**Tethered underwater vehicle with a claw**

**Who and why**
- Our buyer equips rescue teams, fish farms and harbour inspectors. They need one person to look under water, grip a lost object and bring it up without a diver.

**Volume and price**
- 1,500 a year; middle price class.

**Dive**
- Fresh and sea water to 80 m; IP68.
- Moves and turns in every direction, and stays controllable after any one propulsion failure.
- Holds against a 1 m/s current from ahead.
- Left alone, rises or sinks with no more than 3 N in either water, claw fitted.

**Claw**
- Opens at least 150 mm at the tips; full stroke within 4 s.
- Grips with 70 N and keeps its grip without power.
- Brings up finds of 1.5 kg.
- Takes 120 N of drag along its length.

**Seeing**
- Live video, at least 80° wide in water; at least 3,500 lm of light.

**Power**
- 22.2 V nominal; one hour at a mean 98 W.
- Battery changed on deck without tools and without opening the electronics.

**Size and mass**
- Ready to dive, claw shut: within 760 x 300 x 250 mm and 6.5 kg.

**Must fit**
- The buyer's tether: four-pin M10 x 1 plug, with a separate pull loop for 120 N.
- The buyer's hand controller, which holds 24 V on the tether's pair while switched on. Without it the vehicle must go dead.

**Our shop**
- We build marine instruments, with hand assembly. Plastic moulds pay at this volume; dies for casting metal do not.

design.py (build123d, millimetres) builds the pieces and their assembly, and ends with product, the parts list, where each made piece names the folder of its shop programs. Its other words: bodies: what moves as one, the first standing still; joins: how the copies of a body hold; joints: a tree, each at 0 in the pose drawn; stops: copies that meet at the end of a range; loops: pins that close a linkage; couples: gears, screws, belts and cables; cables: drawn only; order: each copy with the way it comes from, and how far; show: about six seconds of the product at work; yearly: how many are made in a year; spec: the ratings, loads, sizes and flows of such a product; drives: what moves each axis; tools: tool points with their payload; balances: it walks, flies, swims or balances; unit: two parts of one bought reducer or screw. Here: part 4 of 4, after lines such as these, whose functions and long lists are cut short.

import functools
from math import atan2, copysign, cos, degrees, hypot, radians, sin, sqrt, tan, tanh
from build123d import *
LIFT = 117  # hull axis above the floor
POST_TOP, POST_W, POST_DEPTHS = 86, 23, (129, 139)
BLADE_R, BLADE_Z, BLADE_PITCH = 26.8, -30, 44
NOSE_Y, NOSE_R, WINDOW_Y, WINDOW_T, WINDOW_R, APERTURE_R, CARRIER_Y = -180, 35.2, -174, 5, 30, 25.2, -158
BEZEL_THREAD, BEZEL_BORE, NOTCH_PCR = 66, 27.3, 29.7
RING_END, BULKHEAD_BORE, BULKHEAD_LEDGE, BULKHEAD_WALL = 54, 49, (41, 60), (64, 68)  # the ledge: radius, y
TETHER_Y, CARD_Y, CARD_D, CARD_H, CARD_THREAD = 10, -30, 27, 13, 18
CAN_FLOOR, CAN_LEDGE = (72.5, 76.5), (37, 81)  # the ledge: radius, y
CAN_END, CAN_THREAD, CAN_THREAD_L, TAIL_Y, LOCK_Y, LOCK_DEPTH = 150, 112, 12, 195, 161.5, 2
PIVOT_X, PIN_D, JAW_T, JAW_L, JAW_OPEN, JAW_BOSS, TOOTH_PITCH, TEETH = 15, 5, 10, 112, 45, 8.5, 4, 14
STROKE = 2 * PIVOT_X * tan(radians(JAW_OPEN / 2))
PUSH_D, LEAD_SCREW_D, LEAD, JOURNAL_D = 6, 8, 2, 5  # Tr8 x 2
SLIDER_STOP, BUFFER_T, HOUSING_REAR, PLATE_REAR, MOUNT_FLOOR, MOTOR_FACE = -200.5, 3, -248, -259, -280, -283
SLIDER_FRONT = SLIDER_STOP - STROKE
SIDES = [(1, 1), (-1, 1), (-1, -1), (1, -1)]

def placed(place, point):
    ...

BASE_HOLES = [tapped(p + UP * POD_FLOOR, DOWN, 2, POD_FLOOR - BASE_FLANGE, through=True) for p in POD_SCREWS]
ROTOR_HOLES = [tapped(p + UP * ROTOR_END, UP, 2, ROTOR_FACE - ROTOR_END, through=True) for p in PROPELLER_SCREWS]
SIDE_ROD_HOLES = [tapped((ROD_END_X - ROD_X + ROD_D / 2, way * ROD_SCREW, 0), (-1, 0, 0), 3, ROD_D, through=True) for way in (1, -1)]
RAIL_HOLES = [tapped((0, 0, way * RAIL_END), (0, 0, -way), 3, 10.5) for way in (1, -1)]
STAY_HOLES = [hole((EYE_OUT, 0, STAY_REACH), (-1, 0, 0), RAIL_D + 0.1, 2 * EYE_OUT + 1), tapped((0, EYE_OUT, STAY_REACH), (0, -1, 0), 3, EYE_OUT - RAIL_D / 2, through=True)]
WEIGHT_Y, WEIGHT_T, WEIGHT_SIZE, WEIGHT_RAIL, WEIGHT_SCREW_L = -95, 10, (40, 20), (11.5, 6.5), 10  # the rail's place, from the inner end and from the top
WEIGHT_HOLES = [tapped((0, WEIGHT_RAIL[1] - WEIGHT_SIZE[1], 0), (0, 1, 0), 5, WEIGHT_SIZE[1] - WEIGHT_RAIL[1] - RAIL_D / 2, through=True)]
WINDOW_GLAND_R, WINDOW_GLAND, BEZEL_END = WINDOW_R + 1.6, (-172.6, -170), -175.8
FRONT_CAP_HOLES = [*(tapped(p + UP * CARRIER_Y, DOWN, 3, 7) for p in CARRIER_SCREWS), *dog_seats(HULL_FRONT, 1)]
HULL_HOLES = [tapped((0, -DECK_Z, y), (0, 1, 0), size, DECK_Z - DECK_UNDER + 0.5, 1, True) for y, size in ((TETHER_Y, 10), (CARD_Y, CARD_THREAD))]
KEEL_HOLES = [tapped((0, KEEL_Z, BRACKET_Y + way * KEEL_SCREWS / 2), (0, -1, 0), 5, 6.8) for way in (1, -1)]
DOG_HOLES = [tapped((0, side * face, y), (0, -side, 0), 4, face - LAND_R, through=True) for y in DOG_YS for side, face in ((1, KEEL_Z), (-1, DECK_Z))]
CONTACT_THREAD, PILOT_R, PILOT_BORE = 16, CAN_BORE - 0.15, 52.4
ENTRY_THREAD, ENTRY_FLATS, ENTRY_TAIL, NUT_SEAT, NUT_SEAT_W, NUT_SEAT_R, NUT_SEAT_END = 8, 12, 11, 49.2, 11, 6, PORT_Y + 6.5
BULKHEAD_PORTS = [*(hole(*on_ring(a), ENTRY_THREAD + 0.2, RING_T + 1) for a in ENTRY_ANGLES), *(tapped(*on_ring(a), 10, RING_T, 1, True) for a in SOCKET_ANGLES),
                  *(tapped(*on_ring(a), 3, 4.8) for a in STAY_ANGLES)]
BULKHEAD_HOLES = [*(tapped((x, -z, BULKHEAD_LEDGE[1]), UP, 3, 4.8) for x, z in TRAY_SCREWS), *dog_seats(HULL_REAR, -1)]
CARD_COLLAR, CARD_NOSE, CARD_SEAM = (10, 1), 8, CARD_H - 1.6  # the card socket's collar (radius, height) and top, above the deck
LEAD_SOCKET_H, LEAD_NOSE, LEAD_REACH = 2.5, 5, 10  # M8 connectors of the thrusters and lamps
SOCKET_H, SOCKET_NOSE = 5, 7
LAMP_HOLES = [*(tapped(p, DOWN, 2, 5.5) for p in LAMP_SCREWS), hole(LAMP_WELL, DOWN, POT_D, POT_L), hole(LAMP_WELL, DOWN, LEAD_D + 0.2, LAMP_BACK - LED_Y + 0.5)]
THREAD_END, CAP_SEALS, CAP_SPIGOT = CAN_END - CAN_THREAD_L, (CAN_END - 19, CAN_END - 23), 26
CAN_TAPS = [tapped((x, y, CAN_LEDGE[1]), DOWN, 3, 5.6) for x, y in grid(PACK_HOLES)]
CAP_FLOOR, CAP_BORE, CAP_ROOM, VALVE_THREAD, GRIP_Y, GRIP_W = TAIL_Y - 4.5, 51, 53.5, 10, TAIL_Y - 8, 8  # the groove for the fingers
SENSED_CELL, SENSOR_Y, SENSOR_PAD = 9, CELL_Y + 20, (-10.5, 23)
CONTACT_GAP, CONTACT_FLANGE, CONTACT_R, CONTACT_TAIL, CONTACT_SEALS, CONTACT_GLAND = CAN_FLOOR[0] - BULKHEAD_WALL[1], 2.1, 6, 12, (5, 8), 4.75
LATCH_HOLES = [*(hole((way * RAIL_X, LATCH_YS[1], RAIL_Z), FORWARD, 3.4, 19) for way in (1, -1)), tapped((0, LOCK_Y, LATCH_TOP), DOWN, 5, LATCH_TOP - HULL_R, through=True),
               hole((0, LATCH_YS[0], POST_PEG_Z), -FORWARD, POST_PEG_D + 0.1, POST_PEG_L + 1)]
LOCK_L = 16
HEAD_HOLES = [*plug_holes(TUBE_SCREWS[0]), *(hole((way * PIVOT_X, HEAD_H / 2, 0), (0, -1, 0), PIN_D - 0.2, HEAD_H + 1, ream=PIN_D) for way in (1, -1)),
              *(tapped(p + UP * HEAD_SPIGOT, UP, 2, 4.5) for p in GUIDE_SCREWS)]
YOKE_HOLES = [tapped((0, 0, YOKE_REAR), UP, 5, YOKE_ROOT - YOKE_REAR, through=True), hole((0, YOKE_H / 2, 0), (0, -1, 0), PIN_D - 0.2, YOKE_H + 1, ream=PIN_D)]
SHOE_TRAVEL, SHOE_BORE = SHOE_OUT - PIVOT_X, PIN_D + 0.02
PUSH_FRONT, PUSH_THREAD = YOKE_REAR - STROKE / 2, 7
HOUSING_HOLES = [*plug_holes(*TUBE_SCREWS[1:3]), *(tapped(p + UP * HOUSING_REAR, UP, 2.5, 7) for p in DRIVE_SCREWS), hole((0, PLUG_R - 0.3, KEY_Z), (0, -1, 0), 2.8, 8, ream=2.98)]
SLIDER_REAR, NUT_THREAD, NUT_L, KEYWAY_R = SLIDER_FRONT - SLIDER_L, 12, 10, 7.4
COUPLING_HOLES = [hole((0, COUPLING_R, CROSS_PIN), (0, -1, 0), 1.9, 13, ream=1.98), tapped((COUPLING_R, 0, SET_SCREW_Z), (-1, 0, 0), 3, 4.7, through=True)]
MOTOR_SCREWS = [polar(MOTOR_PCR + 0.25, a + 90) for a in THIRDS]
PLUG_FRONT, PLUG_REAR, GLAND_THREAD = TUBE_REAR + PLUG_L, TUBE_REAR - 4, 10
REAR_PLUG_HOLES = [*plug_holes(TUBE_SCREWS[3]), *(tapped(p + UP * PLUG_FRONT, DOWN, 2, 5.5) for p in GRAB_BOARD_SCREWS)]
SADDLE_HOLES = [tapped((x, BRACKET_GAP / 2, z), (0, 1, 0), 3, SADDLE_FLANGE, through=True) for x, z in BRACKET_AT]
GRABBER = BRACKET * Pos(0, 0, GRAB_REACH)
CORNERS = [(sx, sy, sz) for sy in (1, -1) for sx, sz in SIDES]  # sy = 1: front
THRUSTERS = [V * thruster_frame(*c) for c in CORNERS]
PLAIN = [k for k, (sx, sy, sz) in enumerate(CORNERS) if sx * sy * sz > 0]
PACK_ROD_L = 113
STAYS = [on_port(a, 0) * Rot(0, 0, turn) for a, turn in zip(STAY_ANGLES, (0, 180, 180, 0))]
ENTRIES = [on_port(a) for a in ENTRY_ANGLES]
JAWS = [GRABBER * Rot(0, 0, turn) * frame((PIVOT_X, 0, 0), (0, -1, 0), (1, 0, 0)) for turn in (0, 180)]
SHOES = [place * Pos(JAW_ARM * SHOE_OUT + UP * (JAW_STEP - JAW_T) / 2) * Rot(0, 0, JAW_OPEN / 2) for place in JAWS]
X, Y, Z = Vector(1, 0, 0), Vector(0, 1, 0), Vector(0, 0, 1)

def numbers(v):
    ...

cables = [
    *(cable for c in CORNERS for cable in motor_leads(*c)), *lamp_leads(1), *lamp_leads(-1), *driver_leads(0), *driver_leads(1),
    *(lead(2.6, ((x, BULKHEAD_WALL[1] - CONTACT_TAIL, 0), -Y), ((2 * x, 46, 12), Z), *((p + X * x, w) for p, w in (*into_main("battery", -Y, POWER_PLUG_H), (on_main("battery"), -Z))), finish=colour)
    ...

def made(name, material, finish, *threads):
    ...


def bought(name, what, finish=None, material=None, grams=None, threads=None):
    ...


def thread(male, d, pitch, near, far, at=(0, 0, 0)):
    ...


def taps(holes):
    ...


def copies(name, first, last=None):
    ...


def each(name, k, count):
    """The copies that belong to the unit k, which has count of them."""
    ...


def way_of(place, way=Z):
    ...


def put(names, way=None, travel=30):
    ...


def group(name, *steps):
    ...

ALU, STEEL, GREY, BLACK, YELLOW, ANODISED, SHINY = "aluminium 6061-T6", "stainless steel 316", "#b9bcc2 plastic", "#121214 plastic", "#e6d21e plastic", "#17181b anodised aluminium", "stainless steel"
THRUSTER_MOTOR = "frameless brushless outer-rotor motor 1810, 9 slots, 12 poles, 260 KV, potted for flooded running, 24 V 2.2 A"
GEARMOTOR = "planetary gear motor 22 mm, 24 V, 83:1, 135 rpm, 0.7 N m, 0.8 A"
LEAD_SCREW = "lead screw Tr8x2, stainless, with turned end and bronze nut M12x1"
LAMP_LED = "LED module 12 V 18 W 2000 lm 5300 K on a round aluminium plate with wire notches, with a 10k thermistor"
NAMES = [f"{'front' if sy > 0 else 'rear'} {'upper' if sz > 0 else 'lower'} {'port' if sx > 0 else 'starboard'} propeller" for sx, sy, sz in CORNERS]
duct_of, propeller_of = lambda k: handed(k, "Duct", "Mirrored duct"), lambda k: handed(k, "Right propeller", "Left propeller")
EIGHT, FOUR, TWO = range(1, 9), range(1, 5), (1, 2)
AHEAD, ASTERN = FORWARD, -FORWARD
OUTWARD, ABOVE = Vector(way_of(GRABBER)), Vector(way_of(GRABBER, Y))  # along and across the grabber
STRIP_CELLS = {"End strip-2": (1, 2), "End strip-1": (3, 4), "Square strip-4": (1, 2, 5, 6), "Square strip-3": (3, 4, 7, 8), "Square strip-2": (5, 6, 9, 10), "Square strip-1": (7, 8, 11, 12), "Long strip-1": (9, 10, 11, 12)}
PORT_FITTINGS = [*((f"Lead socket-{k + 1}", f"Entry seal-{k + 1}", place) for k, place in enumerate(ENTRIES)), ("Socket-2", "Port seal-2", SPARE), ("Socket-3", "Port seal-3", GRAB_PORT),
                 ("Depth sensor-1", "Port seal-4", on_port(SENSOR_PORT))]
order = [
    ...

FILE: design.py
    group("cells", put(copies("Cell", 1, 12)), put([*copies("Square strip", 1, 2), *copies("End strip", 1, 2)], AHEAD, 10), put([*copies("Square strip", 3, 4), "Long strip-1"], ASTERN, 10), put("Thermistor-1", -Z, 10)),
    group("pack", put("Cell holder-1"), put("Protection board-1", AHEAD, 15), put("@cells", ASTERN, 30), put(copies("Pack sleeve", 1, 4), ASTERN, 60), put("Cell holder-2", ASTERN, 40), put("Pack pad-1", ASTERN, 25)),
    group("battery cap", put("Battery cap-1"), put(copies("Cap seal", 1, 2), AHEAD, 15), put("Port seal-6", ASTERN, 10), put("Relief valve-1", ASTERN, 15)),
    group("battery plug", put("Battery plug-1"), put("Flange seal-2", ASTERN, 15), put(copies("Contact seal", 1, 2), AHEAD, 15)),
    # The plug is screwed in while its pigtail is free; this is plugged into the protection board as the pack starts down the rods.
    group("battery", put("Battery can-1"), put("@battery plug", AHEAD, 35), put(copies("Pack rod", 1, 4), ASTERN, 90), put(copies("Pack spacer", 1, 4), ASTERN, 120), put("@pack", ASTERN, 110),
          put(copies("Pack washer", 1, 4), ASTERN, 10), put(copies("Pack nut", 1, 4), ASTERN, 10), put("@battery cap", ASTERN, 75)),
    put("Bulkhead-1"),
    *(step for fitting_name, seal, place in PORT_FITTINGS for step in (put(seal, way_of(place), 10), put(fitting_name, way_of(place), 15))),
    *(put(f"Socket nut-{k + 1}", way_of(place, -Z), 8) for k, place in enumerate(ENTRIES)),
    *(put(f"{name}-{k + 1}", way_of(place), 25) for k, place in enumerate(STAYS) for name in ("Stay", "Stay screw")),
    put("Flange seal-1", ASTERN, 10), put("Battery socket-1", ASTERN, 15), put(copies("Hull seal", 3, 4), AHEAD, 15),
    put("@tray", AHEAD, 50), put(copies("Tray screw", 1, 2), AHEAD, 190),  # the tails of all the bulkhead's sockets are now plugged in, on the open tray
    put("@tube", AHEAD, 175), put("Deck screw-2", Z, 12), put("Keel screw-2", -Z, 15),  # then tether, card and camera, at the tube's mouth
    put("@nose", AHEAD, 80), put("Deck screw-1", Z, 12), put("Keel screw-1", -Z, 15),
    put("Card cap-1", Z, 15), put("Tether plug-1", Z, 15), put("Socket cap-1", X, 15),
    *(put(f"{name}-{n}", X * way + Z * side, 20) for name, side in (("Trim float", 1), ("Keel float", -1)) for n, way in zip(TWO, (1, -1))),
    put("@bow", AHEAD, 80), put(copies("Rail", 1, 4), ASTERN, 300),
    *({"put": [f"@side {k + 1}"], "path": [numbers(ASTERN * 70), numbers(X * sx * 100)]} for k, (sx, sz) in enumerate(SIDES)), put("@stern", ASTERN, 80),
    *(put([f"Rod screw-{k + 1}" for k, c in enumerate(CORNERS) if c[0] == sx], X * sx, 15) for sx in (1, -1)),
    put(copies("Rail screw", 1, 4), AHEAD, 15), put(copies("Rail screw", 5, 6), ASTERN, 15), put("Battery latch-1", ASTERN, 40), put(copies("Latch screw", 1, 2), ASTERN, 35),
    *(put(f"Lead plug-{k + 1}", way_of(place), 10) for k, place in enumerate(ENTRIES)),
    put("@battery", ASTERN, 150), put("Lock screw-1", Z, 25), *(put(f"Set screw-{k + 1}", way_of(place, Y), 12) for k, place in enumerate(STAYS)),
    *(put(f"Trim weight-{n}", X * way, 20) for n, way in zip(TWO, (1, -1))), put(copies("Weight screw", 1, 2), -Z, 15),
    put("Saddle-1", -Z, 30), put(copies("Saddle screw", 1, 2), -Z, 40), put("Grabber plug-1", -Z, 15), put("@grabber", -ABOVE, 40), put("Saddle clamp-1", -ABOVE, 30), put(copies("Clamp screw", 1, 4), -ABOVE, 15),
]

product = {
    "name": "Eight-thruster underwater vehicle with a two-jaw grabber",
    "yearly": 1500,
    "pieces": dict([
        *(made(name, "PC-ABS", GREY) for name in ("Front shell", "Rear shell", "Outer sleeve", "Inner sleeve")),
        *(made(name, "PA6-GF30", BLACK) for name in ("Duct", "Mirrored duct", "Nose cone")),
        *(made(name, "PC", YELLOW) for name in ("Right propeller", "Left propeller")),
        made("Camera carrier", "ABS", BLACK), made("Cell holder", "PC-ABS V0", BLACK),
        made("Motor base", ALU, ANODISED, *taps(BASE_HOLES)), made("Rotor hub", ALU, ANODISED, *taps(ROTOR_HOLES)), made("Rotor shaft", STEEL, SHINY),
        made("Side rod", "aluminium 6063-T6", ANODISED, *taps(SIDE_ROD_HOLES)), made("Inner rod", "aluminium 6063-T6", ANODISED), made("Rail", ALU, ANODISED, *taps(RAIL_HOLES)),
        made("Stay", ALU, ANODISED, *taps(STAY_HOLES)), made("Battery latch", ALU, ANODISED, *taps(LATCH_HOLES)),
        made("Front cap", ALU, ANODISED, thread(False, BEZEL_THREAD, 1, NOSE_Y, BEZEL_END + 0.3), *taps(FRONT_CAP_HOLES)), made("Bezel", ALU, ANODISED, thread(True, BEZEL_THREAD, 1, NOSE_Y + 0.6, BEZEL_END)),
        made("Hull tube", ALU, ANODISED, *taps(HULL_HOLES + KEEL_HOLES + DOG_HOLES)), made("Bulkhead", ALU, ANODISED, thread(False, CONTACT_THREAD, 1, *BULKHEAD_WALL), *taps(BULKHEAD_PORTS + BULKHEAD_HOLES)),
        made("Card cap", ALU, ANODISED, thread(False, CARD_THREAD, 1, CARD_COLLAR[1] + 0.3, CARD_NOSE + 1.3)), made("Lamp body", ALU, ANODISED, *taps(LAMP_HOLES)), made("Lamp ring", ALU, ANODISED), made("Lamp strap", STEEL, SHINY),
        made("Tray", "aluminium 5052-H32", "aluminium"), *(made(name, "FR4", "green") for name in ("Main board", "Driver board", "Protection board", "Grabber board")),
        made("Battery can", ALU, ANODISED, thread(False, CAN_THREAD, 1, THREAD_END - 0.5, CAN_END), thread(False, CONTACT_THREAD, 1, *CAN_FLOOR), *taps(CAN_TAPS)),
        made("Battery cap", ALU, ANODISED, thread(True, CAN_THREAD, 1, THREAD_END, CAN_END - 2), thread(False, VALVE_THREAD, 1, CAP_FLOOR, TAIL_Y)), made("Pack pad", "foam", "dark grey foam"),
        *(made(name, "steel DC01", "nickel") for name in ("Square strip", "End strip", "Long strip")),  # the strip is bought nickel-plated
        made("Float", "foam", "pale yellow foam"), *(made(name, "foam", "#17181b foam") for name in ("Trim float", "Keel float")),  # bought profiles of rigid closed-cell PVC foam, 130 kg/m3, which bears 10 bar
        made("Trim weight", STEEL, SHINY, *taps(WEIGHT_HOLES)), *(made(name, "rubber NBR", "black rubber") for name in ("Window gasket", "Buffer")),
        made("Saddle", ALU, ANODISED, *taps(SADDLE_HOLES)), made("Saddle clamp", ALU, ANODISED), made("Grabber tube", ALU, "#22272e anodised aluminium"),
        made("Jaw head", ALU, ANODISED, *taps(HEAD_HOLES)), made("Jaw", ALU, ANODISED), made("Jaw pin", STEEL, SHINY), made("Jaw shoe", "phosphor bronze", "bronze"), made("Yoke", ALU, ANODISED, *taps(YOKE_HOLES)),
        made("Push rod", STEEL, SHINY, thread(True, 5, 0.8, PUSH_FRONT + 1.5, PUSH_FRONT + PUSH_THREAD), thread(True, 5, 0.8, SLIDER_FRONT - PUSH_THREAD, SLIDER_FRONT - 1.5)),
        made("Drive housing", ALU, ANODISED, *taps(HOUSING_HOLES)), made("Rod guide", "acetal (POM)", "white plastic"),
        made("Slider", "brass C360", "brass", thread(False, 5, 0.8, SLIDER_FRONT - 8, SLIDER_FRONT), thread(False, NUT_THREAD, 1, SLIDER_REAR, SLIDER_REAR + NUT_L + 2)),
        made("Bearing plate", ALU, "aluminium"), made("Coupling", STEEL, SHINY, *taps(COUPLING_HOLES)), made("Motor mount", ALU, "aluminium"),
        made("Rear plug", ALU, ANODISED, thread(False, GLAND_THREAD, 1, PLUG_REAR, PLUG_REAR + 7), *taps(REAR_PLUG_HOLES)),
        bought("Stator", THRUSTER_MOTOR, "copper", "electrical steel and copper", 15), bought("Magnet ring", THRUSTER_MOTOR, "nickel", "steel and magnets", 12),
        bought("Shaft bush", "flanged plain bush 3 x 4.5 x 5, flange 7.5, acetal, for running in water", "dark grey plastic", "acetal (POM)", 0.09),
        *(bought(name, what, SHINY, STEEL) for name, what in (
            ("Shaft clip", "DIN6799 2.3"), ("Shaft washer", "ISO7089 M3"), ("Pod screw", "ISO4762 M2x8"), ("Propeller screw", "ISO4762 M2x6"), ("Duct screw", "TAPPING 2.9x9.5"), ("Sleeve screw", "TAPPING 2.9x9.5"), ("Lamp screw", "TAPPING 2.9x9.5"),
            ("Rod screw", "ISO7380 M3x8"), ("Rail screw", "ISO7380 M3x12"), ("Latch screw", "ISO4762 M3x30"), ("Stay screw", "ISO4762 M3x8"), ("Camera screw", "TAPPING 2.2x6.5"),
            ("Carrier screw", "ISO7380 M3x8"), ("Deck screw", "ISO7380 M4x6"), ("Keel screw", "ISO7380 M4x10"), ("Tray screw", "ISO7380 M3x6"), ("Board screw", "ISO7380 M3x6"),
            ("Upper standoff", "STANDOFF M3x6"), ("Lower standoff", "STANDOFF M3x6"), ("Pack rod", f"ROD M3x{PACK_ROD_L}"), ("Pack nut", "ISO4032 M3"), ("Pack washer", "ISO7089 M3"), ("Set screw", "ISO4026 M3x4"), ("Weight screw", f"ISO4026 M5x{WEIGHT_SCREW_L}"),
            ("Clamp screw", "ISO4762 M3x8"), ("Saddle screw", "ISO4762 M5x14"), ("Pin clip", "DIN6799 3.2"), ("Key pin", "ISO2338 3x8"), ("Motor screw", "ISO4762 M2x6"), ("Drive screw", "ISO4762 M2.5x40"),
            ("Grabber board screw", "ISO4762 M2x10"), ("Strap screw", "ISO4762 M2x6"), ("Guide screw", "ISO4762 M2x6"))),
        bought("Lock screw", "knurled thumb screw M5x16, flat head 16", SHINY, STEEL, 8.5, [thread(True, 5, 0.8, 0, -LOCK_L)]),
        bought("Cross pin", "hardened dowel pin 2 m6 x 10, steel, ISO 8734", "steel", "bearing steel 100Cr6", 0.25),
        bought("Lamp potting", "potting epoxy, poured", "black plastic", "epoxy", 0.4), bought("Lead potting", "potting epoxy, non-slump, dispensed", "black plastic", "epoxy", 0.1),
        bought("Thermistor", "film thermistor NTC 10k, 3.6 x 25", "orange plastic", "polyimide", 0.1),
        bought("Card socket", "panel microSD extension socket M18x1, with ribbon, 3.3 V", "#2a2c30 paint", "aluminium", 6, [thread(True, CARD_THREAD, 1, 0, -6), thread(True, CARD_THREAD, 1, CARD_COLLAR[1], CARD_NOSE)]),
        bought("Tube screw", "countersunk socket screw M2.5x5, ISO 14581 head", SHINY, STEEL, 0.2, [thread(True, 2.5, 0.45, -1.25, -5)]),
        *(bought(name, f"ORING {size}", "black rubber", "rubber NBR") for name, size in (
            ("Window seal", "59x2"), ("Hull seal", "106x2"), ("Cap seal", "104x2"), ("Entry seal", "8x1"), ("Port seal", "10x1.5"), ("Card seal", "21x1.5"), ("Flange seal", "16x1.5"), ("Contact seal", "9.5x1.5"),
            ("Lamp seal", "18x1"), ("Plug seal", "29.5x1.5"))),
        bought("Window", "toughened glass disc 60 x 5", "clear", "glass", 35), bought("Lamp glass", "toughened glass disc 18.4 x 2", "clear", "glass", 1.3),
        bought("LED plate", LAMP_LED, "white paint", "aluminium", 1), bought("LED", LAMP_LED, "#d8c832 plastic", "ceramic", 0.1),
        bought("Camera", "camera module 1/2.3 inch 12 MP, f/1.8 152 degree M12 lens, 5 V 1 W", "#0c0c10 plastic", "FR4 and glass", 18),
        bought("Video module", "4K video encoder module with memory card and power-line modem, on a heat plate, 5 V 5 W", "dark green plastic", "FR4 and aluminium", 28),
        bought("Thermal pad", "thermal gap pad 44 x 36 x 5, 3 W/mK", "pink rubber", "silicone", 20), bought("Small thermal pad", "thermal gap pad 24 x 24 x 5, 3 W/mK", "pink rubber", "silicone", 7),
        bought("Lead socket", "watertight circular panel socket M8x1, 3 pins, keyed to its flats, tail M8x0.75, 60 V 4 A, 10 bar", "#2a2c30 paint", "aluminium", 2.8,
               [thread(True, ENTRY_THREAD, 0.75, 0, -ENTRY_TAIL), thread(True, 8, 1, LEAD_SOCKET_H, LEAD_SOCKET_H + LEAD_NOSE)]),
        bought("Socket nut", "thin panel nut M8x0.75, hexagon 10, 2 thick, brass", "nickel", "brass", 0.6, [thread(False, ENTRY_THREAD, 0.75, 0, 2)]),
        bought("Lead plug", "watertight cable plug M8x1, 3 pins, keyed, angled, 60 V 4 A, 10 bar", "#2a2c30 paint", "aluminium", 2.5, [thread(False, 8, 1, 0, LEAD_NOSE + 0.3)]),
        bought("Relief valve", "pressure relief valve M10x1, opens outward at 0.7 bar, tight to 10 bar from outside, with test port", ANODISED, "aluminium", 4, [thread(True, VALVE_THREAD, 1, 0, -8)]),
        bought("Socket", "watertight circular socket M10x1, 4 pins, 60 V 4 A, 10 bar", "#2a2c30 paint", "aluminium", 7, [thread(True, 10, 1, 0, -8), thread(True, 10, 1, SOCKET_H, SOCKET_H + SOCKET_NOSE)]),
        *(bought(name, what, "#2a2c30 paint", "aluminium", grams, [thread(False, 10, 1, 0, SOCKET_NOSE + 0.3)]) for name, what, grams in (
            ("Tether plug", "watertight tether plug M10x1, 4 pins, straight", 14), ("Grabber plug", "watertight cable plug M10x1, 4 pins, angled", 6), ("Socket cap", "blanking cap for a watertight socket M10x1", 4))),
        bought("Depth sensor", "pressure and temperature sensor M10x1, 30 bar, I2C, 3.3 V", SHINY, STEEL, 9, [thread(True, 10, 1, 0, -8)]),
        bought("Grabber gland", "cable gland M10x1 for 4 mm cable, 10 bar", ANODISED, "aluminium", 5, [thread(True, GLAND_THREAD, 1, 0, -7)]),
        bought("Battery socket", "watertight coaxial power socket M16x1, 2 poles, 30 V 25 A, 10 bar", "gold", "brass and PA66", 10, [thread(True, CONTACT_THREAD, 1, 0, -CONTACT_TAIL)]),
        bought("Battery plug", "watertight coaxial power plug M16x1, 2 poles, 30 V 25 A, 10 bar, with a pigtail to an XT60", "gold", "brass and PA66", 16, [thread(True, CONTACT_THREAD, 1, 0, -8)]),
        bought("Cell", "CELL 18650", "#3f8f5f plastic", grams=46),  # lithium-ion, 3.7 V 3000 mAh, with the peak current for the 25 A fuse
        bought("Pack spacer", "spacer sleeve 3.2 x 8 x 16", "white plastic", "PA6", 0.8), bought("Pack sleeve", "spacer sleeve 3.2 x 8 x 48", "white plastic", "PA6", 2.3),
        bought("Board spacer", "spacer sleeve 2.2 x 4 x 4", "white plastic", "PA6", 0.05),
        bought("Rod seal", "hydraulic rod seal 6 x 12 x 4, polyurethane u-cup, 400 bar", "blue rubber", "TPU", 0.3),
        bought("Lead screw", LEAD_SCREW, SHINY, STEEL, 11), bought("Lead nut", LEAD_SCREW, "bronze", "phosphor bronze", 7, [thread(True, NUT_THREAD, 1, SLIDER_REAR, SLIDER_REAR + NUT_L)]),
        *(bought(name, "thrust ball bearing F5-12M, 5 x 12 x 4", "steel", "bearing steel 100Cr6", grams) for name, grams in (("Thrust race", 1.2), ("Thrust washer", 0.8))),
        bought("Gearmotor", GEARMOTOR, "steel", "steel", 125, [thread(False, 2, 0.4, MOTOR_FACE, MOTOR_FACE - 4, p) for p in MOTOR_SCREWS]), bought("Gearmotor shaft", GEARMOTOR, "steel", "steel C45", 2),
    ]),
    "bodies": {
        "vehicle": ["Hull tube-1"],
        **{name: [propeller_of(k), *(f"{piece}-{k + 1}" for piece in ("Rotor hub", "Rotor shaft", "Magnet ring", "Shaft washer", "Shaft clip")), *each("Propeller screw", k, 2)] for k, name in enumerate(NAMES)},
        "lead screw": ["Lead screw-1", "Coupling-1", "Cross pin-1", "Set screw-5", "Gearmotor shaft-1", "Thrust washer-1", "Thrust washer-2"],
        "push rod": ["Push rod-1", "Slider-1", "Lead nut-1", "Yoke-1", "Jaw pin-3", "Pin clip-3"],
        "port jaw": ["Jaw-1"], "starboard jaw": ["Jaw-2"], "port shoe": ["Jaw shoe-1"], "starboard shoe": ["Jaw shoe-2"],
    },
    # Every screw in metal has a nylon patch or thread locker; only the push rod's and the card socket's are listed
    "joins": [
        *([f"{a}-{n}", f"{b}-{n}", how] for n in EIGHT for a, b, how in (("Stator", "Motor base", "glue"), ("Magnet ring", "Rotor hub", "glue"), ("Rotor shaft", "Rotor hub", "press"))),
        *([bush_name, f"Motor base-{k + 1}", "press"] for k in range(8) for bush_name in each("Shaft bush", k, 2)),
        *([f"Lead potting-{k + 1}", duct_of(k), "glue"] for k in range(8)),
        *([f"{name}-{n}", "Tray-1", "press"] for name in ("Upper standoff", "Lower standoff") for n in EIGHT),
        *([f"{a}-{n}", f"Lamp body-{n}", how] for n in TWO for a, how in (("Lamp ring", "glue"), ("LED plate", "glue"), ("Lamp potting", "glue"))),
        *([f"LED-{n}", f"LED plate-{n}", "solder"] for n in TWO),
        *([f"{rod}-{n}", f"Inner sleeve-{n}", "clamp"] for rod in ("Side rod", "Inner rod") for n in FOUR),
        *([f"{pad}-{n}", "Tray-1", "glue"] for pad in ("Thermal pad", "Small thermal pad") for n in TWO),
        *([f"{name}-{n}", "Hull tube-1", "glue"] for name in ("Trim float", "Keel float") for n in TWO), ["Buffer-1", "Drive housing-1", "glue"],
        *([name, f"Cell-{cells[0]}", "weld"] for name, cells in STRIP_CELLS.items()),
        ["Key pin-1", "Drive housing-1", "press"], ["Cross pin-1", "Coupling-1", "press"],
        ["Push rod-1", "Yoke-1", "glue"], ["Push rod-1", "Slider-1", "glue"], ["Card socket-1", "Hull tube-1", "glue"],  # thread locker
        ["Grabber tube-2", "Saddle clamp-1", "clamp"], ["Pack pad-1", "Cell holder-2", "glue"], ["Thermistor-1", f"Cell-{SENSED_CELL}", "glue"],
    ],
    "joints": [
        *({"name": name, "type": "hinge", "on": "vehicle", "moves": name, "at": numbers(placed(t, Z * BLADE_Z)), "axis": way_of(t)} for name, t in zip(NAMES, THRUSTERS)),
        {"name": "grip", "type": "slide", "on": "vehicle", "moves": "push rod", "at": numbers(placed(GRABBER, Z * SLIDER_FRONT)), "axis": numbers(OUTWARD), "range": [0, STROKE]},
        {"name": "lead screw", "type": "hinge", "on": "vehicle", "moves": "lead screw", "at": numbers(placed(GRABBER, Z * HOUSING_REAR)), "axis": numbers(OUTWARD)},
        *({"name": name, "type": "hinge", "on": "vehicle", "moves": name, "at": numbers(place.position), "axis": numbers(ABOVE * way), "range": [0, JAW_OPEN]} for name, place, way in zip(("port jaw", "starboard jaw"), JAWS, (1, -1))),
        *({"name": f"{side} shoe", "type": "slide", "on": f"{side} jaw", "moves": f"{side} shoe", "at": numbers(place.position), "axis": way_of(place, X), "range": [0, SHOE_TRAVEL]} for side, place in zip(("port", "starboard"), SHOES)),
    ],
    "loops": [{"between": [f"{side} shoe", "push rod"], "at": numbers(place.position), "axis": numbers(ABOVE)} for side, place in zip(("port", "starboard"), SHOES)],
    "couples": [{"follows": "lead screw", "drive": "grip", "ratio": -360 / LEAD, "between": ["Lead screw-1", "Lead nut-1"], "unit": True}],
    "stops": [{"joint": "grip", "at": 0, "between": ["Jaw-1", "Jaw-2"]}, {"joint": "grip", "at": STROKE, "between": ["Slider-1", "Buffer-1"]}],
    # The rotors run flooded and the lamps stand in the water, which cools both; in air they are for short checks only.
    "drives": [*({"joint": name, "by": [f"Stator-{k + 1}", f"Magnet ring-{k + 1}"], "rated": 0.05, "peak": 0.08, "speed": 27000} for k, name in enumerate(NAMES)),
               {"joint": "grip", "by": ["Gearmotor-1", "Gearmotor shaft-1"], "rated": 930, "peak": 1150, "speed": 4.5}],
    "tools": [{"on": "Jaw head-1", "at": numbers(placed(GRABBER, Z * 90)), "payload_kg": 1.5}],
    "balances": True,
    "cables": cables,
    "order": order,
    "show": [{"move": {"grip": STROKE, **{name: 1080 * (1 if k in PLAIN else -1) for k, name in enumerate(NAMES)}}, "seconds": 2.8, "steady": True}, {"light": True, "seconds": 0.5},
             {"move": {"grip": 0, **{name: 0 for name in NAMES}}, "seconds": 2.8, "steady": True}],
    "spec": {"grams": 5150, "size": [267, None, None], "volts": 22.2, "watts": 98, "run_hours": 1, "ip": 68,
             # The grabber's ratings: 7 kgf of grip between the jaws, and 12 kgf of drag along its axis, which the tether's post takes too
             "loads": [*({"on": f"Jaw-{n}", "newtons": 70, "way": [way, 0, 0], "at": numbers(placed(GRABBER, Z * 86))} for n, way in zip(TWO, (1, -1))),
                       {"on": "Jaw head-1", "newtons": 120, "way": numbers(OUTWARD), "at": numbers(GRABBER.position)},
                       {"on": "Rear shell-1", "newtons": 120, "way": [0, 1, 0], "at": [0, sum(POST_DEPTHS) / 2, LIFT + POST_TOP - 7]}]},
}
